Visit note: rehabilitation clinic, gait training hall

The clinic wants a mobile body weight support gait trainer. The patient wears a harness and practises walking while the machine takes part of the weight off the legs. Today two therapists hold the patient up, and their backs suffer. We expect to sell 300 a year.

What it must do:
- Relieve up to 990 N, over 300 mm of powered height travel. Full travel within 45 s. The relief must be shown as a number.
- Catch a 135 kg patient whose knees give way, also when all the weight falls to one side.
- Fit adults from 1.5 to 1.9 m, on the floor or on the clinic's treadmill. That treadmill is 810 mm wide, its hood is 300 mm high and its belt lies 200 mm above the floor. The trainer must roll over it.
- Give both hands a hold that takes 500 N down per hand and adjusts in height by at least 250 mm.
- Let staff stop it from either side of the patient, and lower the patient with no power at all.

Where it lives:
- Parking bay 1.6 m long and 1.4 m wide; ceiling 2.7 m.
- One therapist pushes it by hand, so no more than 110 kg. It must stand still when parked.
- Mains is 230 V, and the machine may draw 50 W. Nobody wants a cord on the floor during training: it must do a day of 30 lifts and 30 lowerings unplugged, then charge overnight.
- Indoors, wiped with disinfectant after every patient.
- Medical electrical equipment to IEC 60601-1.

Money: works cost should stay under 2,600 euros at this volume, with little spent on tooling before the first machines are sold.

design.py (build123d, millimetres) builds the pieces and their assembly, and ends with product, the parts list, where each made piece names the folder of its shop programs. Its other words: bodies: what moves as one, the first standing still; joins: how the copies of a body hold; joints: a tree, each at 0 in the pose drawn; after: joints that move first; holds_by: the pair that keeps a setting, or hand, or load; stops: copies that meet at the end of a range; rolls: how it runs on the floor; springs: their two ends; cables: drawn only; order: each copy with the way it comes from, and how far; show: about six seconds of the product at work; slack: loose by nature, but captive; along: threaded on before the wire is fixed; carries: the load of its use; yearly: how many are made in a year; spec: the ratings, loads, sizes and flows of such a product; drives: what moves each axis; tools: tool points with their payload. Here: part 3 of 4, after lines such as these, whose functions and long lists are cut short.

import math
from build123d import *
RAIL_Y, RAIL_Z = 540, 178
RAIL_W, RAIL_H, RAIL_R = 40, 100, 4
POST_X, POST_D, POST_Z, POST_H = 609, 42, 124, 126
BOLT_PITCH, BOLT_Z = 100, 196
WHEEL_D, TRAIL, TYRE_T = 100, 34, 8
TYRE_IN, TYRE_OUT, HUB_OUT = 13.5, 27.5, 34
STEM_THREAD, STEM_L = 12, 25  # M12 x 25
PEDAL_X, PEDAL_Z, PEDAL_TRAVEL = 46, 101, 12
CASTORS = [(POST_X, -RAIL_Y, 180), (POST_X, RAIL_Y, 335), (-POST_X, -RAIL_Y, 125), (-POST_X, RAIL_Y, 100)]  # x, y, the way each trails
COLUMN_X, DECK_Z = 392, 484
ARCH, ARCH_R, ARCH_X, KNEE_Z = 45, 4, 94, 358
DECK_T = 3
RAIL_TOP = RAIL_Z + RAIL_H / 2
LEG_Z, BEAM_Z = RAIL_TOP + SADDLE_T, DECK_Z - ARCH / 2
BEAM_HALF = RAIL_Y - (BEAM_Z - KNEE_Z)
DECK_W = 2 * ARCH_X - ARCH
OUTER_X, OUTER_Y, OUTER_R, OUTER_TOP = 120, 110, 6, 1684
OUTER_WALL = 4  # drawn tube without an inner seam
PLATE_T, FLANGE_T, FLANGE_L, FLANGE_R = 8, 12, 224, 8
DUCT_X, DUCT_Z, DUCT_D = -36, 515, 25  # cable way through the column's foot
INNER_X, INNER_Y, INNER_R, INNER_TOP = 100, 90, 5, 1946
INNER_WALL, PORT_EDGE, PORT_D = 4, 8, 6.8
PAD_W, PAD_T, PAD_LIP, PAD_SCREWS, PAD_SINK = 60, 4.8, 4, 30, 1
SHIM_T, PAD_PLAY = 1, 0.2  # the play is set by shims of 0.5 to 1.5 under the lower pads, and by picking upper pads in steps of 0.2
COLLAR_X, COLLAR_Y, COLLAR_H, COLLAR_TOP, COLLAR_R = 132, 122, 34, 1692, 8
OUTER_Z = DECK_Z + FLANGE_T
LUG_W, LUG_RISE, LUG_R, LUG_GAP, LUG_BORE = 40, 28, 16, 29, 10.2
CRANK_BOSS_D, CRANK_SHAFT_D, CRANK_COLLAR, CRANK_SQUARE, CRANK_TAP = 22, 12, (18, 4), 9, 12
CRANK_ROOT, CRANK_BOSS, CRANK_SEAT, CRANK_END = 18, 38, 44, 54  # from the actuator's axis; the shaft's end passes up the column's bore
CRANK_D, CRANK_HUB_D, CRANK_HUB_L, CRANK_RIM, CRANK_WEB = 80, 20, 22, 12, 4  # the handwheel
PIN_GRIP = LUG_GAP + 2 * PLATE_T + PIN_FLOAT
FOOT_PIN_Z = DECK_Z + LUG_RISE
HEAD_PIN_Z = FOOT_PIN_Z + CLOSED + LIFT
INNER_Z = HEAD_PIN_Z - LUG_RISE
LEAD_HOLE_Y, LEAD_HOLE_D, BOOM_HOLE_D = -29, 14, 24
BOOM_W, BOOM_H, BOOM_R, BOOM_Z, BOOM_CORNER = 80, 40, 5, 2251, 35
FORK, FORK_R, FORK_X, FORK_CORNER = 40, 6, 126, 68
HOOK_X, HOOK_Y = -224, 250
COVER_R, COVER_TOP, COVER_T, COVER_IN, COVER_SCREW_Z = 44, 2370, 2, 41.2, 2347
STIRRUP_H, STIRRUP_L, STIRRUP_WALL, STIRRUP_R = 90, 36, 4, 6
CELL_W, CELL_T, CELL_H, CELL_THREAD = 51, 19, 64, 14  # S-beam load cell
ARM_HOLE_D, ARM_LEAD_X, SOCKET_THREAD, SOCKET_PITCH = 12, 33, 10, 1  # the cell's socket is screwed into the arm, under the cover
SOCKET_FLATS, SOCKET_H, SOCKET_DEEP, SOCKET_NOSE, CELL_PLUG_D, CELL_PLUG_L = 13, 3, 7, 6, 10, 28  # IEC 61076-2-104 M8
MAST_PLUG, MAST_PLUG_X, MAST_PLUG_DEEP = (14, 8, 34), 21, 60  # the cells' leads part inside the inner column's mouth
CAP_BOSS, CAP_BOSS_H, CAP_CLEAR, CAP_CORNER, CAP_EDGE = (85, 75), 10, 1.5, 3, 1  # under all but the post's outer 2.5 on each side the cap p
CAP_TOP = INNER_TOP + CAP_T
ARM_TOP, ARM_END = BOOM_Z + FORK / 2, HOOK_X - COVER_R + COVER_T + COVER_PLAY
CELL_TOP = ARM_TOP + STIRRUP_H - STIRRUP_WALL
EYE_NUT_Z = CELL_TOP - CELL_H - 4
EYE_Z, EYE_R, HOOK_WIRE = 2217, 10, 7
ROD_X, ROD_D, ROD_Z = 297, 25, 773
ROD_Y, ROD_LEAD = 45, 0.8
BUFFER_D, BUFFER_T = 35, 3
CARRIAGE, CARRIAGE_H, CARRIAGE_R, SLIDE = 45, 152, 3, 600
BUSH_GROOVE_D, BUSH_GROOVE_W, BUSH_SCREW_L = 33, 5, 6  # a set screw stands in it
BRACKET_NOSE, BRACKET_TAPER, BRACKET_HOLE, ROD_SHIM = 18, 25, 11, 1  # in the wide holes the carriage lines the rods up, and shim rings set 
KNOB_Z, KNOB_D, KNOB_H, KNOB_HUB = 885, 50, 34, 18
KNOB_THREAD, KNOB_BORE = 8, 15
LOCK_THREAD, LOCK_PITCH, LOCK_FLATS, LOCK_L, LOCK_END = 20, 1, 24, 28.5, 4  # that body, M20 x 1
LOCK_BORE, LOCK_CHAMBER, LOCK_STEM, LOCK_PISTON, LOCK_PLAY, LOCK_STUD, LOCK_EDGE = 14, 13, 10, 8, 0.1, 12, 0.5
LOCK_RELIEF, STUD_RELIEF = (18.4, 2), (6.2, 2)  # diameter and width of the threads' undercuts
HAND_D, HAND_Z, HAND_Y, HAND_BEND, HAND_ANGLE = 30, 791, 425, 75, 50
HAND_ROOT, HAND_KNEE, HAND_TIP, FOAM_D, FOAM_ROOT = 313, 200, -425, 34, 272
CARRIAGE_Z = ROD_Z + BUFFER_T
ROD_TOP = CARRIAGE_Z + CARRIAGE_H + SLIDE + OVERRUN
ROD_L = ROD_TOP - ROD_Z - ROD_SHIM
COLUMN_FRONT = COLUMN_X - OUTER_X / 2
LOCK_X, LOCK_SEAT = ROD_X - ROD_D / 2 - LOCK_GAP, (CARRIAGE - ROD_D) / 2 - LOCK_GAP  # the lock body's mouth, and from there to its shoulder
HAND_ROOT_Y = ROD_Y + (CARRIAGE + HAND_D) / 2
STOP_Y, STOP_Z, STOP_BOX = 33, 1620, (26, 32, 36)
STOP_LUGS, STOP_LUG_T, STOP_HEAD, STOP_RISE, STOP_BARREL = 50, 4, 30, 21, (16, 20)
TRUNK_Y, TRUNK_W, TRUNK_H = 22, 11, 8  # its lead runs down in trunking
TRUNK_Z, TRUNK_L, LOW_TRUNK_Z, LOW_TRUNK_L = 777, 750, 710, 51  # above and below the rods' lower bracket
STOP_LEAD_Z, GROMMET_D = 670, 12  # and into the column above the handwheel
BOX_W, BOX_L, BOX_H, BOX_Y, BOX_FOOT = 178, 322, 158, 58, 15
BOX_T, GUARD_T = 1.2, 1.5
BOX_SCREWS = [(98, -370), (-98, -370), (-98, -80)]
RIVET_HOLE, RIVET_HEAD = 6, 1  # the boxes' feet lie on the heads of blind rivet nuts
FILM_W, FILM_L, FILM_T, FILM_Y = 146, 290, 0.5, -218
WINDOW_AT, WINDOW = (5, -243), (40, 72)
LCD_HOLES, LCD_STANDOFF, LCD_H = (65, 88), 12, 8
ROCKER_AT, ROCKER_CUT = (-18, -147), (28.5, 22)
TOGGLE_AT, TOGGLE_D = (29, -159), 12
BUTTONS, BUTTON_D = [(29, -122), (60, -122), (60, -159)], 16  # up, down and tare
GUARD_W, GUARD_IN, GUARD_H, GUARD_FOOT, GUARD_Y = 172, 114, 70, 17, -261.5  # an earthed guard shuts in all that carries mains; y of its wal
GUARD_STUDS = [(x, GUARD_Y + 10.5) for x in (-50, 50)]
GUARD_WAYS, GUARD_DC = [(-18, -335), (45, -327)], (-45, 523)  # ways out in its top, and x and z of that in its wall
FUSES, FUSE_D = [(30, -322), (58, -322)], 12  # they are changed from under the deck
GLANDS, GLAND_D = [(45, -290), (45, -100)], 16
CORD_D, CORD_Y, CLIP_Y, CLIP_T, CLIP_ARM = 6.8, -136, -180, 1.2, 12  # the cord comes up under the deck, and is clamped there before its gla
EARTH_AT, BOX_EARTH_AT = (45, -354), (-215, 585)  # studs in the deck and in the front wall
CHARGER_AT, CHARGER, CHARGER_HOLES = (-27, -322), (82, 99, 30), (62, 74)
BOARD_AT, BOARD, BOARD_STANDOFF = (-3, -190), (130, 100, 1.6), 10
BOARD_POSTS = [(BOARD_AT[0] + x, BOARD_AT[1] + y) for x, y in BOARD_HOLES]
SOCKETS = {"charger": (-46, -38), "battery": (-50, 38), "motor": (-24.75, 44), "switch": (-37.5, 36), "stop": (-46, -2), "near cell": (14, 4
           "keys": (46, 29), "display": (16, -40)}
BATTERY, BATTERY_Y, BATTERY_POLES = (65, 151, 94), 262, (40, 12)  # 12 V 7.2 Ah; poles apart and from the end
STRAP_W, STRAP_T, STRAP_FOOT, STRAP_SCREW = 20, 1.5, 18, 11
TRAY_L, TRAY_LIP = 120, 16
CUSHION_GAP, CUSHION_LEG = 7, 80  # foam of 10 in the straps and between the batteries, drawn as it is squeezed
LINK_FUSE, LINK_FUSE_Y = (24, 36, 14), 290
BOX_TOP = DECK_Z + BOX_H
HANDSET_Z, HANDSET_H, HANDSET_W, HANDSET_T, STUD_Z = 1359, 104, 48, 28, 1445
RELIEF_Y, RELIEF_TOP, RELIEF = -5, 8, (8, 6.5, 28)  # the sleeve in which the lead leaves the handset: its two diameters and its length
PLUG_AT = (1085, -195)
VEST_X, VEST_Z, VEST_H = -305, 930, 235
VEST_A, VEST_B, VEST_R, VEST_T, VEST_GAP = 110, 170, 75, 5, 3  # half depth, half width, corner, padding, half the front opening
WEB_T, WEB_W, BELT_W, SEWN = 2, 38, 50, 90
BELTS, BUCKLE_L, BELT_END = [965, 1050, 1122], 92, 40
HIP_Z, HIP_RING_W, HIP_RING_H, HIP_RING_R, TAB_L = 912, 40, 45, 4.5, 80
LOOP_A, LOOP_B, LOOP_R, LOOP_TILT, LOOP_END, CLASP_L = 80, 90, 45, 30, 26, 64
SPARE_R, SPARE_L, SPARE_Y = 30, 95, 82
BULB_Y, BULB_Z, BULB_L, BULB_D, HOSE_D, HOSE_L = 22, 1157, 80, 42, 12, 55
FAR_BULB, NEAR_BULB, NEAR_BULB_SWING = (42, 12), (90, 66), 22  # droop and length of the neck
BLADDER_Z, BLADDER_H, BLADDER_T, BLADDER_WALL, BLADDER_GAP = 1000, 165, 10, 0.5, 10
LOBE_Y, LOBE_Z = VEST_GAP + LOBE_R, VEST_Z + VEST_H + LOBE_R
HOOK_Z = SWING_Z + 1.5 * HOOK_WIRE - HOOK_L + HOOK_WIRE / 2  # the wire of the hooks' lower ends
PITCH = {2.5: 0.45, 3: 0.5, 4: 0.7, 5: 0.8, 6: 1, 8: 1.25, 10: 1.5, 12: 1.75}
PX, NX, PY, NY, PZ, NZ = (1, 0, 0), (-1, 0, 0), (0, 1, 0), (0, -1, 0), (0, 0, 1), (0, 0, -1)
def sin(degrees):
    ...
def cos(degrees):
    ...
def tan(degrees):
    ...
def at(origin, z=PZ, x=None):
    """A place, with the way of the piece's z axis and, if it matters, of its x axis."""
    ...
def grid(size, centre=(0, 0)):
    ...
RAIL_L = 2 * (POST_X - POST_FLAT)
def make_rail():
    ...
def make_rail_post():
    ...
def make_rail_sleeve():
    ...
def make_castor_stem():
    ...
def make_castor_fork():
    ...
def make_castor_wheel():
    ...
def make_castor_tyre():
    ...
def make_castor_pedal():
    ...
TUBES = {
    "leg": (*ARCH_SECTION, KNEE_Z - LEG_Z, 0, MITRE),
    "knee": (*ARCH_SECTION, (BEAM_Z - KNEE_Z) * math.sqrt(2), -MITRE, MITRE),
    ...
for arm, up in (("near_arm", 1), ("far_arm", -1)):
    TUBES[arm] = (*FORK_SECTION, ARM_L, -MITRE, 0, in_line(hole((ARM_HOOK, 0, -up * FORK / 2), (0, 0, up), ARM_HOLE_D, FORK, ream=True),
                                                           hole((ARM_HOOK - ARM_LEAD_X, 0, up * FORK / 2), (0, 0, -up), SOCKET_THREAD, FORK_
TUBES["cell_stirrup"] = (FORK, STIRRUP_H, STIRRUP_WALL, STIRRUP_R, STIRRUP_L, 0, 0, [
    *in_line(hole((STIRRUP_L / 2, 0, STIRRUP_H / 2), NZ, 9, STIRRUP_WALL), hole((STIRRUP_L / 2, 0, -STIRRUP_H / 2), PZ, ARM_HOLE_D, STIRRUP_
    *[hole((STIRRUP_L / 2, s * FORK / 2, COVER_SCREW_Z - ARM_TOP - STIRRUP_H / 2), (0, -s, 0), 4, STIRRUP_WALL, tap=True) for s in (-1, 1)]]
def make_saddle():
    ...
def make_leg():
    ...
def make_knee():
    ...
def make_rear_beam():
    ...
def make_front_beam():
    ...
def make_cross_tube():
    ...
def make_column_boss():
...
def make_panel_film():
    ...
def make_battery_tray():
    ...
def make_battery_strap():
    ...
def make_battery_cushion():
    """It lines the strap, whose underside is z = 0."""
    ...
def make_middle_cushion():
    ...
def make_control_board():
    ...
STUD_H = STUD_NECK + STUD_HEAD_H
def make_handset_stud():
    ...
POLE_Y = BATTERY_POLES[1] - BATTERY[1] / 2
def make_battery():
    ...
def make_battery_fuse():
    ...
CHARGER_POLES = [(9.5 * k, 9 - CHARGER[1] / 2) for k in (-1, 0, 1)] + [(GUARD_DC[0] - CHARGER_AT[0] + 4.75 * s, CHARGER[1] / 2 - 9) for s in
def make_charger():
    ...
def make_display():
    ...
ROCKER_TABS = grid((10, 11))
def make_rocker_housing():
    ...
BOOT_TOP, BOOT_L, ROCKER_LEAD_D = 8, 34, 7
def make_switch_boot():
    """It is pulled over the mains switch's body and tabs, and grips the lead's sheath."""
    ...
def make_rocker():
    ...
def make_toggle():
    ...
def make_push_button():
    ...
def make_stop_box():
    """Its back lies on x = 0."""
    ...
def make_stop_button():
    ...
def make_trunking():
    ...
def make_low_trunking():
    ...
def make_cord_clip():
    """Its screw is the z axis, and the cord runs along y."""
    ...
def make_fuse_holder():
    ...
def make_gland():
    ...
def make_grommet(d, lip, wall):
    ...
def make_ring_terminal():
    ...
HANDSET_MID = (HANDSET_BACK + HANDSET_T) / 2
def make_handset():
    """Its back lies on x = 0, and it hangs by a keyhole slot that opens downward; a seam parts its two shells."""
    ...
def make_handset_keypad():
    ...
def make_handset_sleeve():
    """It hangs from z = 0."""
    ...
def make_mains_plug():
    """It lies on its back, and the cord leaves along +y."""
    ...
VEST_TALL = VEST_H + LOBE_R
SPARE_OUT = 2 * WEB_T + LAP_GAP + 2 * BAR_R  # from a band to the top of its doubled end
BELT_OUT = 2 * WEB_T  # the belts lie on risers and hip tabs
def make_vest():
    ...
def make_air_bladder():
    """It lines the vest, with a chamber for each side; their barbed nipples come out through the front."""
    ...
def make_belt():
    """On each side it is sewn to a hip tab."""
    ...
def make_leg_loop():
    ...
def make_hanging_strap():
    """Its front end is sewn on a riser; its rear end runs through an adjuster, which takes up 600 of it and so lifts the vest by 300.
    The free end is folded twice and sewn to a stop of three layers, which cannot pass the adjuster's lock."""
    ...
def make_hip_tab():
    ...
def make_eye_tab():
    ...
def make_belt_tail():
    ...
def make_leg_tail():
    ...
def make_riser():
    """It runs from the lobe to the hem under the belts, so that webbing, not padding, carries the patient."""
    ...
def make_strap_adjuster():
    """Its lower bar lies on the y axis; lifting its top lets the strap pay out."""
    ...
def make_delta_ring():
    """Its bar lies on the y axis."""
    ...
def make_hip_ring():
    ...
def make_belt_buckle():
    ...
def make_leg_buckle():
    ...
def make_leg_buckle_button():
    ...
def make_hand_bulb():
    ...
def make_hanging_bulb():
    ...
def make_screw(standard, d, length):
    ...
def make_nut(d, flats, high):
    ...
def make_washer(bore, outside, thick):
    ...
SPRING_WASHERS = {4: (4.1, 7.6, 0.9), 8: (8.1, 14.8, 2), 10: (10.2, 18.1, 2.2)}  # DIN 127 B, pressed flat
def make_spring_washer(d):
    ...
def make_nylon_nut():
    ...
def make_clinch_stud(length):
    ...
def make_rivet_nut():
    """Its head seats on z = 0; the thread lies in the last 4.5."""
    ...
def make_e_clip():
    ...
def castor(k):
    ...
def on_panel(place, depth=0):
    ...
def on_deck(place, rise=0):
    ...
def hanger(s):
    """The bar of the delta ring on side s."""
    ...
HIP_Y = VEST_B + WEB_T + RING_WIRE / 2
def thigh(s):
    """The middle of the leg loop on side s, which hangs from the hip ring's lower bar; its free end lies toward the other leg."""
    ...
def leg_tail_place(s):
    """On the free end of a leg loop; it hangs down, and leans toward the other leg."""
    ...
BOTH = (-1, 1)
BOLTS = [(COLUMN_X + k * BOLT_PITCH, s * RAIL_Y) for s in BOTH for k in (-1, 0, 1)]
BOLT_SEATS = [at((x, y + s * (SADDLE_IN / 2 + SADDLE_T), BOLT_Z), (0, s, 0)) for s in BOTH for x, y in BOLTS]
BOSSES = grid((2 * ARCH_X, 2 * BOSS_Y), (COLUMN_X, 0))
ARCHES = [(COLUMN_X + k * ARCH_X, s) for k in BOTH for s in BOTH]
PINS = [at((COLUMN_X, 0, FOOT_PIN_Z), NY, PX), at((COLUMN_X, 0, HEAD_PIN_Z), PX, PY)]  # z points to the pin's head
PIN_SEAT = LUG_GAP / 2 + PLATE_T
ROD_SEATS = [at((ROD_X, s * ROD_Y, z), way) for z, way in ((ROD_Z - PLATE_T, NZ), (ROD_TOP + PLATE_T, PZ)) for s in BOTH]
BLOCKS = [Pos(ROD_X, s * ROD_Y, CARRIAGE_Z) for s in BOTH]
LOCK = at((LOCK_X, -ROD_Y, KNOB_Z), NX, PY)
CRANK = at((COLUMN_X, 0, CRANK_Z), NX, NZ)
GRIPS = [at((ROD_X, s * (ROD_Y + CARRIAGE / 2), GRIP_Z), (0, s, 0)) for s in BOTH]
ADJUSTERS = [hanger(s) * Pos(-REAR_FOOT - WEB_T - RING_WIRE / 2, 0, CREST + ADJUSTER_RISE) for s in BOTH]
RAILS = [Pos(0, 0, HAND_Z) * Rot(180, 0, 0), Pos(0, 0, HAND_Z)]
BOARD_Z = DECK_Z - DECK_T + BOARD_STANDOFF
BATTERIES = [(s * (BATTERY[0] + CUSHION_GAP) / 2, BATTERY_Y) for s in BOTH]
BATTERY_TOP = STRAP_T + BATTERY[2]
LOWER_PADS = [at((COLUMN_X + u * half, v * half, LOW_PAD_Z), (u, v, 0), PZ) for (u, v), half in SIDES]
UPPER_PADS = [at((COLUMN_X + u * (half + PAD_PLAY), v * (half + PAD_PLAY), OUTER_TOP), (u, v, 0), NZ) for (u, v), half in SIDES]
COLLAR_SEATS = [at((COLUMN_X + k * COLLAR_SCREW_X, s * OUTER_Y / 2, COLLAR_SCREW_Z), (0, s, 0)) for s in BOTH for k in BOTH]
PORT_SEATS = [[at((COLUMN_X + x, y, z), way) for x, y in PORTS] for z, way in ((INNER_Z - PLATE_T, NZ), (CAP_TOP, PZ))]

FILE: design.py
CELL_SEATS = [Pos(HOOK_X, s * HOOK_Y, ARM_TOP + STIRRUP_H) for s in BOTH]
BOX_SEATS = [on_deck((x, -s * y)) for s in BOTH for x, y in BOX_SCREWS]
BOX_ENDS = [at((COLUMN_X, s * BOX_Y, DECK_Z), (0, s, 0), (-s, 0, 0)) for s in BOTH]
GUARD_GROMMETS = [*[on_deck(place, GUARD_H + GUARD_T) for place in GUARD_WAYS], at((COLUMN_X + GUARD_DC[0], GUARD_Y + GUARD_T, GUARD_DC[1]), PY)]
CORD_CLIP = on_deck(CLIP_STUD, -DECK_T) * Rot(180, 0, 0)
HANDSET_LEAD = (COLUMN_X + OUTER_X / 2 + HANDSET_MID, RELIEF_Y, HANDSET_Z + RELIEF_TOP)
MAST_PLUG_Y, MAST_PLUG_Z = INNER_WALL - INNER_Y / 2, INNER_TOP - MAST_PLUG_DEEP
LUG_T, LOCK_T, NUT_T = 0.8, SPRING_WASHERS[4][2], 3.2  # of a ring terminal, its lock washer and its nut
BOX_EARTH = at((COLUMN_X - BOX_W / 2 + BOX_T, *BOX_EARTH_AT), PX, NY)
EARTH_LUGS = [on_deck(EARTH_AT) * Rot(0, 0, 180), on_deck(EARTH_AT, LUG_T + LOCK_T + NUT_T), on_deck(EARTH_AT, 2 * LUG_T + LOCK_T + NUT_T) * Rot(0, 0, 90), BOX_EARTH]
EARTH_LOCKS = [EARTH_LUGS[k] * Pos(0, 0, LUG_T) for k in (0, 2, 3)]

if __name__ == "__main__":
    rail, rail_post, rail_sleeve, saddle, leg, knee, column_boss = make_rail(), make_rail_post(), make_rail_sleeve(), make_saddle(), make_leg(), make_knee(), make_column_boss()
    stem, fork, wheel, tyre, pedal = make_castor_stem(), make_castor_fork(), make_castor_wheel(), make_castor_tyre(), make_castor_pedal()
    lug, pin, e_clip, lower_pad, upper_pad, grommet = make_actuator_lug(), make_actuator_pin(), make_e_clip(), make_lower_pad(), make_upper_pad(), make_grommet(DUCT_D, 3, OUTER_WALL)
    fork_corner, stirrup, cheek, band, cell, eye_bolt = make_fork_corner(), make_cell_stirrup(), make_cover_cheek(), make_cover_band(), make_load_cell(), make_eye_bolt()
    grip, grip_foam = make_grip_tube(), make_grip_foam()
    bracket, bush, handrail, foam, tube_plug = make_rod_bracket(), make_carriage_bush(), make_handrail(), make_handrail_foam(), make_tube_plug()
    outer_end, inner_end, battery, battery_strap, button, gland = make_outer_end(), make_inner_end(), make_battery(), make_battery_strap(), make_push_button(), make_gland()
    hook, gate, delta_ring, strap, belt, belt_buckle = make_snap_hook(), make_hook_gate(), make_delta_ring(), make_hanging_strap(), make_belt(), make_belt_buckle()
    hip_tab, eye_tab, riser, adjuster = make_hip_tab(), make_eye_tab(), make_riser(), make_strap_adjuster()
    hip_ring, leg_loop, leg_buckle, leg_button, leg_tail = make_hip_ring(), make_leg_loop(), make_leg_buckle(), make_leg_buckle_button(), make_leg_tail()
    m8_washer, m10_washer = make_washer(8.4, 16, 1.6), make_washer(10.5, 20, 2)
    saddle_screw, column_screw, plate_screw, rod_screw = make_screw("ISO4762", 8, 20), make_screw("ISO4017", 10, 30), make_screw("ISO4762", 8, 30), make_screw("ISO4017", 10, 25)
    sunk_screw, set_screw, collar_screw, cover_screw = make_screw("ISO10642", 4, 12), make_screw("ISO4026", 4, BUSH_SCREW_L), make_screw("ISO7380", 4, 10), make_screw("ISO7380", 4, 6)
    cell_screw, cap_screw, box_screw, board_screw = make_screw("ISO7380", 8, 16), make_screw("ISO4017", 8, 30), make_screw("ISO7045", 4, 12), make_screw("ISO7045", 3, 6)
    shim, m8_spring, m10_spring = make_pad_shim(), make_spring_washer(8), make_spring_washer(10)
    lock_nut, button_nut, gland_nut = make_nut(8, 13, 4), make_nut(BUTTON_D, 19, 3), make_nut(GLAND_D, 22, 5)
    brace_at = Vector(COLUMN_X, 0, BOOM_Z) + Vector(-1, 0, -1) * (BOOM_CORNER / 2 + BOOM_H * sin(45)) + Vector(1, 0, -1) * (TUBES["boom_brace"][4] / 2 * sin(45))
    assembly = Compound(children=[
        *[Pos(-RAIL_L / 2, s * RAIL_Y, RAIL_Z) * rail for s in BOTH],  # Rail
        *[at((x, y, POST_Z), PZ, (-x, 0, 0)) * rail_post for x, y, trail in CASTORS],  # Rail post
        *[at((x, y - RAIL_W / 2, BOLT_Z), PY) * rail_sleeve for x, y in BOLTS],  # Rail sleeve
        *[castor(k) * stem for k in range(4)],  # Castor stem
        *[castor(k) * fork for k in range(4)],  # Castor fork
        *[castor(k) * at((TRAIL, 0, WHEEL_D / 2), PY) * wheel for k in range(4)],  # Castor wheel
        *[castor(k) * at((TRAIL, s * (TYRE_IN + TYRE_OUT) / 2, WHEEL_D / 2), PY) * tyre for k in range(4) for s in BOTH],  # Castor tyre
        *[castor(k) * Pos(PEDAL_X, 0, PEDAL_Z) * pedal for k in range(4)],  # Castor pedal
        *[at((COLUMN_X, s * RAIL_Y, RAIL_TOP), PZ, PY) * saddle for s in BOTH],  # Saddle
        *[seat * m8_washer for seat in BOLT_SEATS],  # Saddle washer
        *[seat * Pos(0, 0, 1.6) * saddle_screw for seat in BOLT_SEATS],  # Saddle screw
        *[at((x, s * RAIL_Y, LEG_Z), (-s, 0, 0), PZ) * leg for x, s in ARCHES],  # Leg
        *[at((x, s * RAIL_Y, KNEE_Z), (-s, 0, 0), (0, -s, 1)) * knee for x, s in ARCHES],  # Knee
        at((COLUMN_X - ARCH_X, -BEAM_HALF, BEAM_Z), PX, PY) * make_front_beam(),  # Front beam-1
        at((COLUMN_X + ARCH_X, -BEAM_HALF, BEAM_Z), PX, PY) * make_rear_beam(),  # Rear beam-1
        Pos(COLUMN_X - DECK_W / 2, 0, DECK_Z - DECK_T - FORK / 2) * make_cross_tube(),  # Cross tube-1
        Pos(COLUMN_X, 0, DECK_Z) * make_deck(),  # Deck-1
        *[Pos(x, y, DECK_Z - ARCH) * column_boss for x, y in BOSSES],  # Column boss
        *[place * Pos(0, 0, z) * lug for place in PINS for z in (-PIN_SEAT, LUG_GAP / 2)],  # Actuator lug
        *[place * Pos(0, 0, PIN_SEAT) * pin for place in PINS],  # Actuator pin
        *[place * at((0, 0, PIN_SEAT - PIN_GRIP - 0.02), NZ, NY) * e_clip for place in PINS],  # Pin clip
        Pos(COLUMN_X, 0, FOOT_PIN_Z) * make_actuator_case(),  # Actuator case-1
        Pos(COLUMN_X, 0, HEAD_PIN_Z) * make_actuator_rod(),  # Actuator rod-1
        CRANK * make_actuator_shaft(),  # Actuator shaft-1
        CRANK * Pos(0, 0, CRANK_SEAT) * make_handwheel(),  # Handwheel-1

        CRANK * Pos(0, 0, CRANK_SEAT + CRANK_HUB_L + CRANK_WEB) * make_screw("ISO7380", 4, 25),  # Handwheel screw-1
        Pos(COLUMN_X, 0, DECK_Z) * make_column_flange(),  # Column flange-1
        Pos(COLUMN_X, 0, OUTER_Z) * make_outer_column(),  # Outer column-1
        *[Pos(x, y, OUTER_Z) * m10_washer for x, y in BOSSES],  # Column washer
        *[Pos(x, y, OUTER_Z + 2) * m10_spring for x, y in BOSSES],  # Column lock washer
        *[Pos(x, y, OUTER_Z + 4.2) * column_screw for x, y in BOSSES],  # Column screw
        *[at((COLUMN_X + DUCT_X, s * OUTER_Y / 2, DUCT_Z), (0, s, 0)) * grommet for s in BOTH],  # Grommet
        *[place * upper_pad for place in UPPER_PADS],  # Upper pad
        Pos(COLUMN_X, 0, COLLAR_TOP) * make_collar(),  # Collar-1
        *[seat * make_collar_spacer() for seat in COLLAR_SEATS],  # Collar spacer
        *[seat * Pos(0, 0, SPACER_L) * collar_screw for seat in COLLAR_SEATS],  # Collar screw
        Pos(COLUMN_X, 0, INNER_Z) * make_inner_column(),  # Inner column-1
        Pos(COLUMN_X, 0, INNER_Z - PLATE_T) * make_push_plate(),  # Push plate-1
        at((COLUMN_X, LEAD_HOLE_Y, INNER_Z - PLATE_T), NZ) * make_grommet(LEAD_HOLE_D, 2, PLATE_T),  # Plate grommet-1
        *[seat * m8_spring for seat in PORT_SEATS[0] + PORT_SEATS[1] + CELL_SEATS],  # Mast lock washer
        *[seat * Pos(0, 0, 2) * plate_screw for seat in PORT_SEATS[0]],  # Push plate screw
        *[place * shim for place in LOWER_PADS],  # Pad shim
        *[place * Pos(0, 0, SHIM_T) * lower_pad for place in LOWER_PADS],  # Lower pad
        *[place * Pos(k * PAD_SCREWS / 2, 0, SHIM_T + PAD_T - PAD_SINK) * sunk_screw for place in LOWER_PADS for k in BOTH],  # Pad screw
        *[Pos(COLUMN_X + s * MAST_PLUG_X, MAST_PLUG_Y, MAST_PLUG_Z) * make_mast_plug() for s in BOTH],  # Mast plug
        Pos(COLUMN_X, 0, INNER_TOP) * make_cap_plate(),  # Cap plate-1
        *[seat * Pos(0, 0, 2) * cap_screw for seat in PORT_SEATS[1]],  # Cap screw
        at((COLUMN_X, 0, CAP_TOP), PY, PZ) * make_boom_post(),  # Boom post-1
        at((COLUMN_X, 0, BOOM_Z - BOOM_CORNER), PY, (-1, 0, 1)) * make_boom_corner(),  # Boom corner-1
        at(brace_at, PY, (-1, 0, 1)) * make_boom_brace(),  # Boom brace-1
        at((COLUMN_X - BOOM_CORNER, 0, BOOM_Z), PY, NX) * make_boom_tube(),  # Boom tube-1
        at((FORK_X, HOOK_Y - FORK_CORNER, BOOM_Z), PZ, NY) * make_fork_bar(),  # Fork bar-1
        *[at((FORK_X, s * (HOOK_Y - FORK_CORNER), BOOM_Z), (0, 0, -s), (-1, s, 0)) * fork_corner for s in BOTH],  # Fork corner
        at((FORK_X - FORK_CORNER, -HOOK_Y, BOOM_Z), PZ, NX) * make_near_arm(),  # Near arm-1
        at((FORK_X - FORK_CORNER, HOOK_Y, BOOM_Z), NZ, NX) * make_far_arm(),  # Far arm-1
        *[Pos(HOOK_X - STIRRUP_L / 2, s * HOOK_Y, ARM_TOP + STIRRUP_H / 2) * stirrup for s in BOTH],  # Cell stirrup
        *[Pos(HOOK_X + ARM_LEAD_X, s * HOOK_Y, ARM_TOP) * make_cell_socket() for s in BOTH],  # Cell socket
        *[Pos(HOOK_X, s * HOOK_Y, CELL_TOP) * cell for s in BOTH],  # Load cell
        *[seat * Pos(0, 0, 2) * cell_screw for seat in CELL_SEATS],  # Cell screw
        *[Pos(HOOK_X + ARM_LEAD_X, s * HOOK_Y, ARM_TOP + SOCKET_H) * make_cell_plug() for s in BOTH],  # Cell plug
        *[Pos(HOOK_X, s * HOOK_Y, ARM_TOP + STIRRUP_WALL) * make_eye_bush() for s in BOTH],  # Eye bush
        *[Pos(HOOK_X, s * HOOK_Y, EYE_Z) * eye_bolt for s in BOTH],  # Eye bolt
        *[Pos(HOOK_X, s * HOOK_Y, EYE_NUT_Z) * lock_nut for s in BOTH],  # Eye lock nut
        *[Pos(HOOK_X, s * COVER_Y, COVER_Z) * band for s in BOTH],  # Cover band
        *[at((HOOK_X, s * (COVER_Y + COVER_IN / 2), COVER_Z), (0, s, 0), (-s, 0, 0)) * cheek for s in BOTH],  # Cover cheek
        *[at((HOOK_X, s * (COVER_Y - COVER_IN / 2), COVER_Z), (0, -s, 0), (s, 0, 0)) * make_cover_back() for s in BOTH],  # Cover back
        *[at((HOOK_X, s * (HOOK_Y + FORK / 2 + COVER_T), COVER_SCREW_Z), (0, s, 0)) * cover_screw for s in BOTH],  # Cover screw
        Pos(ROD_X, -ROD_Y, ROD_Z) * make_index_rod(),  # Index rod-1
        Pos(ROD_X, ROD_Y, ROD_Z) * make_guide_rod(),  # Guide rod-1
        *[Pos(ROD_X, s * ROD_Y, ROD_Z + ROD_L) * make_washer(10, 16, ROD_SHIM) for s in BOTH],  # Rod shim
        *[Pos(ROD_X, s * ROD_Y, ROD_Z) * make_washer(ROD_D, BUFFER_D, BUFFER_T) for s in BOTH],  # Rod buffer
        *[Pos(ROD_X, 0, z) * bracket for z in (ROD_Z - PLATE_T, ROD_TOP)],  # Rod bracket
        *[seat * m10_spring for seat in ROD_SEATS],  # Rod lock washer
        *[seat * Pos(0, 0, 2.2) * rod_screw for seat in ROD_SEATS],  # Rod screw
        BLOCKS[0] * make_carriage(),  # Carriage-1
        BLOCKS[1] * make_far_carriage(),  # Far carriage-1
        *[at((ROD_X, CARRIAGE / 2 - ROD_Y, CARRIAGE_Z + z), PZ, PY) * make_carriage_tie() for z in (CARRIAGE / 2, CARRIAGE_H - CARRIAGE / 2)],  # Carriage tie
        *[place * at((0, 0, z), way) * bush for place in BLOCKS for z, way in ((0, PZ), (CARRIAGE_H, NZ))],  # Carriage bush
        *[place * at((-BUSH_GROOVE_D / 2 - BUSH_SCREW_L, 0, z), NX) * set_screw for place in BLOCKS for z in BUSH_SCREWS],  # Bush screw
        LOCK * make_lock_body(),  # Lock body-1
        LOCK * make_lock_pin(),  # Lock pin-1
        LOCK * Pos(0, 0, LOCK_PISTON) * make_lock_spring(),  # Lock spring-1
        LOCK * Pos(0, 0, LOCK_L) * make_star_knob(),  # Star knob-1
        *[place * handrail for place in RAILS],  # Handrail
        *[place * foam for place in RAILS],  # Handrail foam
        *[place * end * tube_plug for place in RAILS for end in (at((HAND_ROOT, HAND_ROOT_Y, 0), PX), at((HAND_TIP, HAND_Y, 0), NX))],  # Tube plug
        *[place * grip for place in GRIPS],  # Grip tube
        *[place * Pos(0, 0, 6) * grip_foam for place in GRIPS],  # Grip foam
        Pos(COLUMN_FRONT, STOP_Y, STOP_Z) * make_stop_box(),  # Stop box-1
        at((COLUMN_FRONT - STOP_BOX[0], STOP_Y, STOP_Z), NX) * make_stop_button(),  # Stop button-1
        *[at((COLUMN_FRONT - STOP_LUG_T, STOP_Y, STOP_Z + s * STOP_LUGS / 2), NX) * make_screw("ISO7380", 4, 8) for s in BOTH],  # Stop screw
        Pos(COLUMN_FRONT, TRUNK_Y, TRUNK_Z) * make_trunking(),  # Trunking-1
        Pos(COLUMN_FRONT, TRUNK_Y, LOW_TRUNK_Z) * make_low_trunking(),  # Low trunking-1
        at((COLUMN_FRONT, TRUNK_Y, STOP_LEAD_Z), NX) * make_grommet(GROMMET_D, 2, OUTER_WALL),  # Stop grommet-1
        Pos(COLUMN_X, -BOX_MID, BOX_TOP) * make_control_box(),  # Control box-1
        Pos(COLUMN_X, BOX_MID, BOX_TOP) * make_battery_box(),  # Battery box-1
        *[at((COLUMN_X, s * (BOX_Y + BOX_L), DECK_Z), (0, -s, 0), (s, 0, 0)) * outer_end for s in BOTH],  # Outer end
        *[place * inner_end for place in BOX_ENDS],  # Inner end
        *[place * make_box_seal() for place in BOX_ENDS],  # Box seal
        *[seat * make_rivet_nut() for seat in BOX_SEATS],  # Box nut
        *[seat * Pos(0, 0, RIVET_HEAD + BOX_T) * box_screw for seat in BOX_SEATS],  # Box screw
        on_panel((0, 0), FILM_T) * make_panel_film(),  # Panel film-1
        *[on_panel(place, FILM_T) * Rot(180, 0, 0) * make_washer(3, 4.2, LCD_STANDOFF) for place in grid(LCD_HOLES, WINDOW_AT)],  # Display standoff
        on_panel(WINDOW_AT) * make_display_pane(),  # Display pane-1
        on_panel(WINDOW_AT, FILM_T + LCD_STANDOFF) * make_display(),  # Display-1
        *[on_panel(place, FILM_T + LCD_STANDOFF + 1.6) * Rot(180, 0, 0) * board_screw for place in grid(LCD_HOLES, WINDOW_AT)],  # Display screw
        on_panel(ROCKER_AT) * make_rocker_housing(),  # Mains switch-1
        on_panel(ROCKER_AT) * make_rocker(),  # Mains switch rocker-1
        on_panel(ROCKER_AT) * make_switch_boot(),  # Switch boot-1
        on_panel(TOGGLE_AT) * make_toggle(),  # Battery switch-1
        on_panel(TOGGLE_AT) * make_nut(TOGGLE_D, 14, 2.5),  # Battery switch nut-1
        *[on_panel(place) * button for place in BUTTONS],  # Push button
        *[on_panel(place, PANEL_T + 3) * button_nut for place in BUTTONS],  # Push button nut
        *[on_deck(place, -DECK_T) * Rot(180, 0, 0) * make_fuse_holder() for place in FUSES],  # Fuse holder
        *[on_deck(place) * make_nut(FUSE_D, 14, 2.5) for place in FUSES],  # Fuse holder nut
        on_deck((0, 0)) * make_mains_guard(),  # Mains guard-1
        *[place * make_grommet(GROMMET_D, 2, GUARD_T) for place in GUARD_GROMMETS],  # Guard grommet
        *[on_deck(place, -DECK_T) * make_clinch_stud(12) for place in GUARD_STUDS],  # Guard stud
        *[on_deck(place, GUARD_T) * make_spring_washer(4) for place in GUARD_STUDS],  # Guard lock washer
        *[on_deck(place, GUARD_T + LOCK_T) * make_nut(4, 7, NUT_T) for place in GUARD_STUDS],  # Guard nut
        CORD_CLIP * make_cord_clip(),  # Cord clip-1
        CORD_CLIP * Pos(0, 0, -DECK_T) * make_clinch_stud(12),  # Clip stud-1
        CORD_CLIP * Pos(0, 0, 2 * CLIP_T) * make_nylon_nut(),  # Clip nut-1
        *[on_deck(place, -DECK_T) * Rot(180, 0, 0) * gland for place in GLANDS],  # Gland
        *[on_deck(place) * gland_nut for place in GLANDS],  # Gland nut
        on_deck(EARTH_AT, -DECK_T) * make_clinch_stud(16),  # Earth stud-1
        BOX_EARTH * Pos(0, 0, -BOX_T) * make_clinch_stud(10),  # Box earth stud-1
        *[place * make_ring_terminal() for place in EARTH_LUGS],  # Earth terminal
        *[place * make_spring_washer(4) for place in EARTH_LOCKS],  # Earth lock washer
        *[place * Pos(0, 0, LOCK_T) * make_nut(4, 7, NUT_T) for place in EARTH_LOCKS],  # Earth nut
        on_deck(CHARGER_AT) * make_charger(),  # Charger-1
        *[on_deck(place, -DECK_T) * Rot(180, 0, 0) * board_screw for place in grid(CHARGER_HOLES, CHARGER_AT)],  # Charger screw
        *[on_deck(place, -DECK_T) * make_washer(3, 4.2, BOARD_STANDOFF) for place in BOARD_POSTS],  # Board standoff
        on_deck(BOARD_AT, BOARD_Z - DECK_Z) * make_control_board(),  # Control board-1
        *[on_deck(place, BOARD_Z - DECK_Z + BOARD[2]) * board_screw for place in BOARD_POSTS],  # Board screw
        on_deck((0, BATTERY_Y)) * make_battery_tray(),  # Battery tray-1
        *[on_deck(place, STRAP_T) * battery for place in BATTERIES],  # Battery
        *[on_deck(place) * battery_strap for place in BATTERIES],  # Battery strap
        *[on_deck(place, BATTERY_TOP + CUSHION_GAP) * make_battery_cushion() for place in BATTERIES],  # Battery cushion
        on_deck((-CUSHION_GAP / 2, BATTERY_Y), TRAY_LIP) * make_middle_cushion(),  # Middle cushion-1
        *[on_deck(place, -DECK_T) * make_clinch_stud(12) for place in STRAP_SCREWS],  # Strap stud
        *[on_deck(place, STRAP_T) * make_nylon_nut() for place in STRAP_SCREWS],  # Strap nut
        on_deck((0, LINK_FUSE_Y), BATTERY_TOP) * make_battery_fuse(),  # Battery fuse-1
        at((COLUMN_X + OUTER_X / 2, 0, STUD_Z), PX) * make_handset_stud(),  # Handset stud-1
        at((COLUMN_X + OUTER_X / 2 + STUD_H, 0, STUD_Z), PX) * sunk_screw,  # Stud screw-1
        Pos(COLUMN_X + OUTER_X / 2, 0, HANDSET_Z) * make_handset(),  # Handset-1
        Pos(COLUMN_X + OUTER_X / 2, 0, HANDSET_Z) * make_handset_keypad(),  # Handset keypad-1
        Pos(HANDSET_LEAD) * make_handset_sleeve(),  # Handset sleeve-1
        Pos(PLUG_AT) * make_mains_plug(),  # Mains plug-1
        *[Pos(HOOK_X, s * HOOK_Y, HOOK_Z) * hook for s in BOTH],  # Snap hook
        *[Pos(HOOK_X, s * HOOK_Y, HOOK_Z) * gate for s in BOTH],  # Snap hook gate
        *[hanger(s) * delta_ring for s in BOTH],  # Delta ring
        *[hanger(s) * strap for s in BOTH],  # Hanging strap
        *[place * adjuster for place in ADJUSTERS],  # Strap adjuster
        *[place * eye_tab for place in ADJUSTERS],  # Eye tab
        Pos(VEST_X, 0, VEST_Z + VEST_TALL / 2) * make_vest(),  # Vest-1
        Pos(VEST_X, 0, BLADDER_Z + BLADDER_H / 2) * make_air_bladder(),  # Air bladder-1
        *[at((VEST_X + k * VEST_A, s * LOBE_Y, VEST_Z), (k, 0, 0), PZ) * riser for k in BOTH for s in BOTH],  # Riser
        *[Pos(VEST_X, 0, z) * belt for z in BELTS],  # Belt
        *[at((VEST_X + VEST_A + WEB_T, 0, z), PX, PY) * belt_buckle for z in BELTS],  # Belt buckle
        Pos(VEST_X + VEST_A + BELT_OUT + SPARE_OUT, SPARE_Y, BELTS[1]) * make_belt_tail(),  # Belt tail-1
        *[at((VEST_X, s * HIP_Y, HIP_Z), NZ, (0, -s, 0)) * hip_tab for s in BOTH],  # Hip tab
        *[at((VEST_X, s * HIP_Y, HIP_Z), PZ, PY) * hip_ring for s in BOTH],  # Hip ring
        *[Pos(VEST_X, s * HIP_Y, HIP_Z - HIP_RING_H) * Rot(s * LOOP_TILT, 0, 0) * Rot(0, 0, -90 * s) * eye_tab for s in BOTH],  # Eye tab
        *[thigh(s) * leg_loop for s in BOTH],  # Leg loop
        *[thigh(s) * at((LOOP_A - WEB_T, 0, 0), PX, PY) * leg_buckle for s in BOTH],  # Leg buckle
        *[thigh(s) * at((LOOP_A - WEB_T, 0, 0), PX, PY) * leg_button for s in BOTH],  # Leg buckle button
        *[leg_tail_place(s) * leg_tail for s in BOTH],  # Leg tail
        Pos(VEST_X + VEST_A, BULB_Y, BULB_Z) * make_hand_bulb(),  # Hand bulb-1
        Pos(VEST_X + VEST_A, -BULB_Y, BULB_Z) * Rot(NEAR_BULB_SWING, 0, 0) * make_hanging_bulb(),  # Hanging bulb-1
    ])


def copies(name, *numbers):
    return [f"{name}-{n}" for n in numbers]


def every(name, count):
    return copies(name, *range(1, count + 1))


def made(name, material, finish, **more):
    return {name: {"folder": name.lower().replace(" ", "_"), "material": material, "finish": finish, **more}}


def unit(sold_as, material, finish, grams, **more):
    return {"bought": sold_as, "material": material, "finish": finish, "grams": grams, **more}


def thread(male, d, start, end, pitch=None):
    return {"male": male, "d": d, "pitch": pitch or PITCH[d], "from": list(start), "to": list(end)}


def along_z(male, d, start, end, pitch=None):
    return [thread(male, d, (0, 0, start), (0, 0, end), pitch)]


def put(names, way=None, travel=60, **more):
    step = {"put": [names] if isinstance(names, str) else names, **more}
    return step | {"from": [round(v, 4) for v in Vector(way).normalized()], "travel": travel} if way else step


def group(name, *steps):
    return {"group": name, "steps": list(steps)}


def xyz(v):
    return [round(c, 2) for c in Vector(v)]


def bent(body, r, *corners):
    """Points of a cable that runs straight from corner to corner and rounds each with radius r."""
    p = [Vector(c) for c in corners]
    ways = [(b - a).normalized() for a, b in zip(p, p[1:])]
    points = [(p[0], ways[0])]
    for corner, u, v in zip(p[1:], ways, ways[1:]):
        reach = r * tan(u.get_angle(v) / 2)
        points += [(corner - u * reach, u), (corner + v * reach, v)]
    points.append((p[-1], ways[-1]))
    return [[body, xyz(a), xyz(u)] for k, (a, u) in enumerate(points) if k == 0 or (a - points[k - 1][0]).length > 1]


def draped(body, *points):
    """Points of a cable that hangs or lies in a free curve; the first and the last only give its way."""
    p = [Vector(c) for c in points]
    return [[body, xyz(b), xyz(((c - b).normalized() + (b - a).normalized()).normalized())] for a, b, c in zip(p, p[1:], p[2:])]


def helix(top, radius, pitch, quarters, start, bodies):
    """Points of a cable that winds down about an upright axis; the bodies share its length."""
    return [[bodies[k * len(bodies) // quarters], xyz(Vector(top) + (radius * cos(start - 90 * k), radius * sin(start - 90 * k), -k * pitch / 4)),
             xyz(Vector(sin(start - 90 * k), -cos(start - 90 * k), -pitch / radius / math.tau).normalized())] for k in range(quarters)]


def cable(d, finish, through):
    return {"d": d, "finish": finish, "through": through}


def wire(d, finish, *corners):
    """A lead inside the boxes; x is measured from the column's axis."""
    return cable(d, finish, bent("frame", 3.6 * d, *[(COLUMN_X + x, y, z) for x, y, z in corners]))


def socket(name, z=None, shift=0):
    return (BOARD_AT[0] + SOCKETS[name][0] + shift, BOARD_AT[1] + SOCKETS[name][1], z or BOARD_Z + BOARD[2] + 8)


def up(point, z):
    return (point[0], point[1], z)


def cell_tail(s):
    """From a load cell to its plug, under the cover."""
    x, y, z = HOOK_X + ARM_LEAD_X, s * HOOK_Y, CELL_TOP - CELL_H / 2
    return cable(3, "grey plastic", bent("mast", 9.5, (HOOK_X + CELL_W / 2 - 3.5, y, z), (x, y, z), (x, y, ARM_TOP + SOCKET_H + CELL_PLUG_L)))


def mast_plug_end(s, drop):
    return (COLUMN_X + s * MAST_PLUG_X, MAST_PLUG_Y + MAST_PLUG[1] / 2, MAST_PLUG_Z - drop)


def boom_lead(s):
    """From a cell's socket through fork and boom to its plug; it is pulled in on a draw wire before the plug's shell goes on."""
    x, y, low = HOOK_X + ARM_LEAD_X, s * HOOK_Y, BOOM_Z - 8
    return cable(4, "grey plastic", bent("mast", 12.5, (x, y, ARM_TOP - SOCKET_DEEP), (x, y, low), (FORK_X - FORK_CORNER, y, low), (FORK_X, s * (HOOK_Y - FORK_CORNER), BOOM_Z), (FORK_X, s * 4, BOOM_Z),
                                         (COLUMN_X - BOOM_CORNER, s * 4, BOOM_Z), (COLUMN_X, s * 4, BOOM_Z - BOOM_CORNER), (COLUMN_X, s * 4, INNER_TOP - CAP_BOSS_H - 14), mast_plug_end(s, -15), mast_plug_end(s, 0)))


def column_lead(s):
    """From that plug down the inner column, round the actuator in a slack coil, and to the board; it is wound on the bench, before the lift goes into the outer column."""
    name, radius, side = ("near cell", 32, -2.5) if s < 0 else ("far cell", 38, 2.5)
    quarters, top, foot = 13, INNER_Z - 70, 720
    mast = bent("mast", 12.5, mast_plug_end(s, MAST_PLUG[2]), mast_plug_end(s, 3 * MAST_PLUG[2]), (COLUMN_X + side, LEAD_HOLE_Y, INNER_Z + 200), (COLUMN_X + side, LEAD_HOLE_Y, INNER_Z - 25))
    coil = helix((COLUMN_X, 0, top), radius, 4 * (top - foot) / quarters, quarters, -135, ["mast", "frame"])
    x, z = DUCT_X + 1 + side * 1.1, DUCT_Z - 4
    frame = wire(4, "", (x, 20, foot - 30), (x, 20, z), (x, -82, z), (x, -112 + 3 * side, 540), socket(name, 540), socket(name))
    return cable(4, "grey plastic", mast + coil + frame["through"])


def core(finish, start, z, end, d=2.5):
    """A single core between two terminals, which runs level at z."""
    return wire(d, finish, start, up(start, z), up(end, z), end)


STEEL, STRONG, WHITE, DARK, WEBBING = "mild steel S235", "structural steel S355", "white paint", "#1c1c22 paint", "#141414 fabric"
EARTH = "#9fc520 plastic"
CASTOR = "twin-wheel medical castor 100 mm, M12 x 25 stem, total lock, 100 kg"
ACTUATOR = "medical linear actuator 24 V, 4000 N, 8 mm/s, stroke 300, worm and lead screw, self-locking, with safety nut, end switches and a hand shaft for emergency lowering, 4 mm a turn"
HANDSET = "handset with 2 keys, 24 V"
HOOK = "forged snap hook 70 x 7, high-strength stainless steel, working load 300 kg"
CLASP = "push-button harness buckle 50 mm, with ladder lock"
ROCKER = "sealed lit rocker switch 31 x 25, 2-pole, 16 A, 230 V, IP65"
TOGGLE = "sealed toggle switch M12, on-off, SPST, 10 A, IP65"
BUTTON = "panel push button 16 mm, momentary, 3 A, IP65"
STOP = "short-body emergency stop button 16 mm in a surface box, 30 mm head, twist release, 1 NC, 3 A 30 V DC, IP65"
FUSE = "panel fuse holder M12 with fuse 5 x 20, T1 A H 250 V"
CELL_PLUG = "panel socket and cable plug M8, 4 poles, shielded, screw-locked"
BULB = "rubber inflation bulb with release valve and hose"
GLAND = "cable gland M16 x 1.5, cable 4.5 to 10 mm"
CASTOR_NUMBERS = (1, 2, 3, 4)
CARRIAGES = ("Carriage-1", "Far carriage-1")
PANEL_Z = BOX_TOP + FILM_T
CHARGER_AT_POLE = [(CHARGER_AT[0] + x, CHARGER_AT[1] + y, DECK_Z + CHARGER[2] - 10.5) for x, y in CHARGER_POLES]
ROCKER_TAB = [(ROCKER_AT[0] + x, ROCKER_AT[1] + y, PANEL_Z - 26) for x, y in ROCKER_TABS]
KEY_TABS = [[(x + 4 * s, y, PANEL_Z - 33) for s in BOTH] for x, y in BUTTONS]
TOGGLE_TABS = [(TOGGLE_AT[0], TOGGLE_AT[1] + 9 * s, PANEL_Z - PANEL_T - 28) for s in BOTH]
FUSE_TABS = [[(x + 3 * s, y, DECK_Z - DECK_T + 37) for s in BOTH] for x, y in FUSES]
ROCKER_LEAD = [(*ROCKER_AT, PANEL_Z - BOOT_TOP - BOOT_L + 1), (*GUARD_WAYS[0], DECK_Z + GUARD_H - 6)]  # the two ends of its sheath
MAINS_CORES = ("brown plastic", "blue plastic")
POLES = [(x + s * BATTERY_POLES[0] / 2, y + POLE_Y, DECK_Z + BATTERY_TOP + 7) for x, y in BATTERIES for s in BOTH]
LINK_ENDS = [(0, LINK_FUSE_Y + s * LINK_FUSE[1] / 2, DECK_Z + BATTERY_TOP + LINK_FUSE[2] / 2) for s in BOTH]
EARTH_ENDS = [tuple((place * Pos(18, 0, 2.5)).position - (COLUMN_X, 0, 0)) for place in EARTH_LUGS]
CORD_END = (*GLANDS[0], DECK_Z + 22)
CORD_X, CORD_Z = COLUMN_X + GLANDS[0][0], DECK_Z - DECK_T - CLIP_T - CORD_D / 2
STOP_LEAD_X = -OUTER_X / 2 - TRUNK_H / 2

product = {
    "name": "Body weight support gait trainer",
    "yearly": 300,
    "pieces": {
        **made("Rail", STEEL, DARK), **made("Rail post", STEEL, DARK), **made("Rail sleeve", STEEL, DARK),
        **{k: v for name in ("Saddle", "Deck", "Column boss", "Actuator lug", "Push plate", "Cell stirrup", "Rod bracket", "Far carriage", "Grip tube") for k, v in made(name, STEEL, WHITE).items()},

        **made("Carriage", STEEL, WHITE, threads=[thread(False, LOCK_THREAD, LOCK_HOLE["at"], (LOCK_X - ROD_X, 0, KNOB_Z - CARRIAGE_Z), LOCK_PITCH)]),
        **{k: v for name in ("Leg", "Knee", "Front beam", "Rear beam", "Cross tube", "Column flange", "Outer column", "Cap plate", "Boom post", "Boom corner", "Boom brace", "Boom tube",
                             "Fork bar", "Fork corner", "Near arm", "Far arm", "Carriage tie", "Handrail") for k, v in made(name, STRONG, WHITE).items()},
        **{k: v for name in ("Control box", "Battery box", "Outer end", "Inner end", "Battery tray") for k, v in made(name, "steel DC01", WHITE).items()},
        **{k: v for name in ("Cover cheek", "Cover back", "Cover band") for k, v in made(name, "steel DC01", "#151a24 paint").items()},
        **made("Inner column", "aluminium 6061-T6", "#101012 anodised aluminium"),
        **made("Lower pad", "acetal (POM)", "black plastic"), **made("Upper pad", "acetal (POM)", "black plastic"),
        **made("Carriage bush", "acetal (POM)", "white plastic"), **made("Lock spring", "spring steel", "steel"), **made("Index rod", "alloy steel 42CrMo4", "chrome"),
        **made("Lock pin", "steel C45", "zinc steel"), **made("Lock body", "steel C45", "zinc steel", threads=along_z(True, LOCK_THREAD, 0, LOCK_SEAT - LOCK_RELIEF[1], LOCK_PITCH)),
        **made("Collar", "acetal (POM)", "#2e333d plastic"), **made("Actuator pin", "steel C45", "zinc steel"), **made("Guide rod", "steel C45", "chrome"),
        **made("Handset stud", "stainless steel 303", "stainless steel"), **made("Collar spacer", "stainless steel 303", "stainless steel"),
        **made("Pad shim", "stainless steel 304", "stainless steel"), **made("Eye bush", "PTFE", "white plastic"),
        **made("Battery strap", "galvanised steel DX51D", "zinc steel"), **made("Mains guard", "galvanised steel DX51D", "zinc steel"),
        **made("Panel film", "PET", "#b9bcc4 plastic"), **made("Display pane", "acrylic", "clear"), **made("Control board", "FR4", "green"),
        **{k: v for name in ("Vest", "Riser", "Belt", "Belt tail", "Hanging strap", "Hip tab", "Eye tab", "Leg loop", "Leg tail") for k, v in made(name, "fabric", WEBBING).items()},
        "Castor stem": unit(CASTOR, "steel", "#6c6c70 plastic", 130, threads=along_z(True, STEM_THREAD, POST_Z, POST_Z + STEM_L)),
        "Castor fork": unit(CASTOR, "PA6", "#e6e3de plastic", 180), "Castor wheel": unit(CASTOR, "PA6", "#e6e3de plastic", 200),
        "Castor tyre": unit(CASTOR, "rubber", "#454545 rubber", 40), "Castor pedal": unit(CASTOR, "PA6", "#55555a plastic", 12),
        "Actuator case": unit(ACTUATOR, "steel, aluminium and PA6", "light grey plastic", 2350), "Actuator rod": unit(ACTUATOR, "stainless steel", "chrome", 650),
        "Actuator shaft": unit(ACTUATOR, "steel", "steel", 32, threads=along_z(False, 4, CRANK_END, CRANK_END - CRANK_TAP)),
        "Handwheel": unit("disc handwheel 80, square bore 9, with revolving handle, aluminium, red", "aluminium", "red paint", 145),
        "Load cell": unit("S-beam load cell 200 kg, M8, 2 mV/V, safe overload 150%", "alloy steel", "nickel", 350, threads=along_z(False, 8, 0, -CELL_THREAD) + along_z(False, 8, -CELL_H, CELL_THREAD - CELL_H)),
        "Eye bolt": unit("forged long eye bolt M8 x 75, eye 13, quenched and tempered, zinc plated, working load 300 kg", "alloy steel", "zinc steel", 48, threads=along_z(True, 8, EYE_SHANK - 30, EYE_SHANK)),
        "Snap hook": unit(HOOK, "stainless steel", "stainless steel", 35), "Snap hook gate": unit(HOOK, "stainless steel", "stainless steel", 10),
        "Delta ring": unit("welded delta ring 50 x 5, stainless", "stainless steel", "stainless steel", 25),
        "Hip ring": unit("welded rectangular ring 40 x 5, stainless", "stainless steel", "stainless steel", 28),
        "Strap adjuster": unit("ladder-lock strap adjuster 38 mm, stainless, breaks at 10 kN", "stainless steel", "stainless steel", 40),
        "Belt buckle": unit("side-release buckle 50 mm with ladder lock, acetal", "acetal", "black plastic", 35),
        "Leg buckle": unit(CLASP, "steel and ABS", "black plastic", 70), "Leg buckle button": unit(CLASP, "ABS", "#d42a2a plastic", 3),
        **{name: unit(BULB, "rubber", "#2a2a2c rubber", 35) for name in ("Hand bulb", "Hanging bulb")},
        "Air bladder": unit("inflatable cuff bladder 165 x 800, two chambers with barbed nipples", "rubber", "black rubber", 160, flexible=True),
        "Star knob": unit("star knob 50, M8 threaded bush", "PA6 and steel", "black plastic", 40, threads=along_z(False, KNOB_THREAD, 0, KNOB_BORE)),
        "Handrail foam": unit("NBR foam grip tube 30 x 2", "foam", "#1b1b1b foam", 30, flexible=True),
        "Grip foam": unit("NBR foam hand grip 25 x 160, closed end", "foam", "#262626 foam", 12, flexible=True),
        "Tube plug": unit("ribbed tube end plug, head 25, for a bore of 17 to 18.3", "LDPE", "black plastic", 1.8, flexible=True),
        "Rod buffer": unit("rubber washer 25 x 35 x 3, 60 Shore A", "rubber", "light grey rubber", 1.7, flexible=True),
        "Grommet": unit("rubber grommet 25 x 19, 4 mm panel", "rubber", "black rubber", 4, flexible=True),
        "Stop grommet": unit("rubber grommet 12 x 8, 4 mm panel", "rubber", "black rubber", 1, flexible=True),
        "Guard grommet": unit("rubber grommet 12 x 8, 1.5 mm panel", "rubber", "black rubber", 0.9, flexible=True),
        "Plate grommet": unit("rubber grommet 14 x 10, 8 mm panel", "rubber", "black rubber", 1.5, flexible=True),
        "Cell socket": unit(CELL_PLUG, "brass and PA6", "nickel", 7, threads=along_z(True, SOCKET_THREAD, 0, -SOCKET_DEEP, SOCKET_PITCH)), "Cell plug": unit(CELL_PLUG, "PA6 and brass", "black plastic", 6),
        "Mast plug": unit("latched wire-to-wire plug and socket, 5 poles, 3 mm pitch, on an adhesive pad", "PA66", "black plastic", 4),
        **{name: unit("self-adhesive mini trunking 11 x 8, cut to length", "PVC", "white plastic", grams) for name, grams in (("Trunking", 34), ("Low trunking", 2))},
        "Cord clip": unit("P-clip for a cable of 6.5 to 7, nylon, M4", "PA66", "black plastic", 0.8),
        "Switch boot": unit("insulating boot for a rocker switch 31 x 25", "PVC", "black plastic", 5, flexible=True),
        "Box seal": unit("self-adhesive closed-cell foam strip 8 x 4, cut to length", "foam", "light grey foam", 2, flexible=True),
        "Battery fuse": unit("in-line blade fuse holder with fuse, 10 A 32 V", "PVC", "black plastic", 14),
        **{name: unit("self-adhesive foam strip 20 x 10, cut to length", "foam", "black foam", grams, flexible=True) for name, grams in (("Battery cushion", 8), ("Middle cushion", 3))},
        "Battery": unit("sealed lead-acid battery 12 V 7.2 Ah", "ABS and lead", "#26262a plastic", 2200),
        "Charger": unit("enclosed medical power supply and charger 100-240 V to 27.6 V, 35 W, IEC 60601-1, 2 x MOPP", "aluminium", "aluminium", 230, threads=[thread(False, 3, (x, y, 0), (x, y, 4)) for x, y in grid(CHARGER_HOLES)]),
        "Display": unit("graphic LCD module 128 x 64, 93 x 70, 5 V", "glass and FR4", "#6f7476 plastic", 70),
        "Mains switch": unit(ROCKER, "PA66", "black plastic", 11), "Mains switch rocker": unit(ROCKER, "PC", "#19b58a plastic", 4),
        "Battery switch": unit(TOGGLE, "brass and phenolic", "chrome", 25, threads=along_z(True, TOGGLE_D, -PANEL_T, 6, 1)),
        "Battery switch nut": unit(TOGGLE, "brass", "chrome", 1.5, threads=along_z(False, TOGGLE_D, 0, 2.5, 1)),
        "Push button": unit(BUTTON, "PA6", "black plastic", 9, threads=along_z(True, BUTTON_D, 0, -15, 1)),
        "Push button nut": unit(BUTTON, "brass", "nickel", 2.4, threads=along_z(False, BUTTON_D, 0, 3, 1)),
        "Stop box": unit(STOP, "PC", "yellow plastic", 35), "Stop button": unit(STOP, "PA6", "red plastic", 11),
        "Fuse holder": unit(FUSE, "bakelite", "black plastic", 7, threads=along_z(True, FUSE_D, 0, -10, 1)),
        "Fuse holder nut": unit(FUSE, "PA6", "black plastic", 0.5, threads=along_z(False, FUSE_D, 0, 2.5, 1)),
        "Gland": unit(GLAND, "PA6", "light grey plastic", 6.4, threads=along_z(True, GLAND_D, 0, -9, 1.5)),
        "Gland nut": unit(GLAND, "PA6", "light grey plastic", 1.3, threads=along_z(False, GLAND_D, 0, 5, 1.5)),
        "Earth terminal": unit("insulated ring terminal M4 with raised barrel, crimped, 0.5-1.5 mm2", "copper", "tin", 0.6),
        **{name: unit("spring lock washer M{}, DIN 127 B, {} x {} x {}".format(d, *SPRING_WASHERS[d]), "zinc steel", "zinc steel", grams)
           for name, d, grams in (("Earth lock washer", 4, 0.2), ("Guard lock washer", 4, 0.2), ("Mast lock washer", 8, 1.8), ("Column lock washer", 10, 2.9), ("Rod lock washer", 10, 2.9))},
        "Box nut": unit("blind rivet nut M4, flat head, sheet 0.5-3, steel", "zinc steel", "zinc steel", 1.4, threads=along_z(False, 4, -5.5, -10)),
        "Rod shim": unit("shim ring 10 x 16 x 1, steel, DIN 988", "steel strip, cold rolled", "steel", 1),
        "Handset": unit(HANDSET, "ABS", "#efece4 plastic", 85), "Handset keypad": unit(HANDSET, "PET", "#14618e plastic", 4), "Handset sleeve": unit(HANDSET, "PVC", "#55555a plastic", 1),
        "Mains plug": unit("moulded mains plug, 3 pins, 10 A 250 V, with cord 3 x 0.75 mm2", "PVC", "#d5d5d5 plastic", 60),
        **{name: {"bought": size, "finish": "zinc steel"} for name, size in {
            "Saddle washer": "ISO7089 M8", "Saddle screw": "ISO4762 M8x20", "Column washer": "ISO7089 M10", "Column screw": "ISO4017 M10x30", "Pin clip": "DIN6799 8",
            "Collar screw": "ISO7380 M4x10", "Push plate screw": "ISO4762 M8x30", "Pad screw": "ISO10642 M4x12", "Cap screw": "ISO4017 M8x30", "Cell screw": "ISO7380 M8x16", "Eye lock nut": "ISO4035 M8",
            "Cover screw": "ISO7380 M4x6", "Rod screw": "ISO4017 M10x25", "Bush screw": "ISO4026 M4x6", "Handwheel screw": "ISO7380 M4x25", "Box screw": "ISO7045 M4x12", "Stud screw": "ISO10642 M4x12",
            "Strap stud": "STUD M4x12", "Strap nut": "ISO10511 M4", "Earth stud": "STUD M4x16", "Box earth stud": "STUD M4x10", "Earth nut": "ISO4032 M4",
            "Guard stud": "STUD M4x12", "Guard nut": "ISO4032 M4", "Clip stud": "STUD M4x12", "Clip nut": "ISO10511 M4", "Stop screw": "ISO7380 M4x8",
            "Display standoff": "STANDOFF M3x12", "Board standoff": "STANDOFF M3x10", "Display screw": "ISO7045 M3x6", "Charger screw": "ISO7045 M3x6", "Board screw": "ISO7045 M3x6"}.items()},
    },
    "bodies": {
        "frame": [],
        "mast": ["Inner column-1", "Push plate-1", "Actuator rod-1", "Actuator pin-2", "Pin clip-2", *copies("Actuator lug", 3, 4), *every("Push plate screw", 4), *every("Lower pad", 4), *every("Pad screw", 8),
                 *every("Pad shim", 4), "Plate grommet-1", *every("Mast lock washer", 10),
                 "Cap plate-1", *every("Cap screw", 4), "Boom post-1", "Boom corner-1", "Boom brace-1", "Boom tube-1", "Fork bar-1", "Near arm-1", "Far arm-1",
                 *[c for name in ("Fork corner", "Cell stirrup", "Mast plug", "Cell socket", "Load cell", "Cell screw", "Cell plug", "Eye bush", "Eye bolt", "Eye lock nut", "Cover band", "Cover cheek", "Cover back", "Cover screw")
                   for c in every(name, 2)]],
        "carriage": [*CARRIAGES, "Lock body-1", "Lock spring-1", *[c for name in ("Carriage bush", "Bush screw", "Tube plug") for c in every(name, 4)],
                     *[c for name in ("Carriage tie", "Grip tube", "Grip foam", "Handrail", "Handrail foam") for c in every(name, 2)]],
        "knob": ["Lock pin-1", "Star knob-1"],
        "handwheel": ["Actuator shaft-1", "Handwheel-1", "Handwheel screw-1"],
        "harness": ["Vest-1", "Air bladder-1", "Belt tail-1", "Hand bulb-1", "Hanging bulb-1", *every("Belt", 3), *every("Belt buckle", 3), *every("Riser", 4), *every("Eye tab", 4),
                    *[c for name in ("Snap hook", "Snap hook gate", "Delta ring", "Hanging strap", "Strap adjuster", "Hip tab", "Hip ring", "Leg loop", "Leg buckle", "Leg buckle button", "Leg tail") for c in every(name, 2)]],
        **{f"fork {n}": [f"Castor fork-{n}"] for n in CASTOR_NUMBERS},
        **{f"wheel {n}": [f"Castor wheel-{n}", *copies("Castor tyre", 2 * n - 1, 2 * n)] for n in CASTOR_NUMBERS},
        **{f"pedal {n}": [f"Castor pedal-{n}"] for n in CASTOR_NUMBERS},
    },
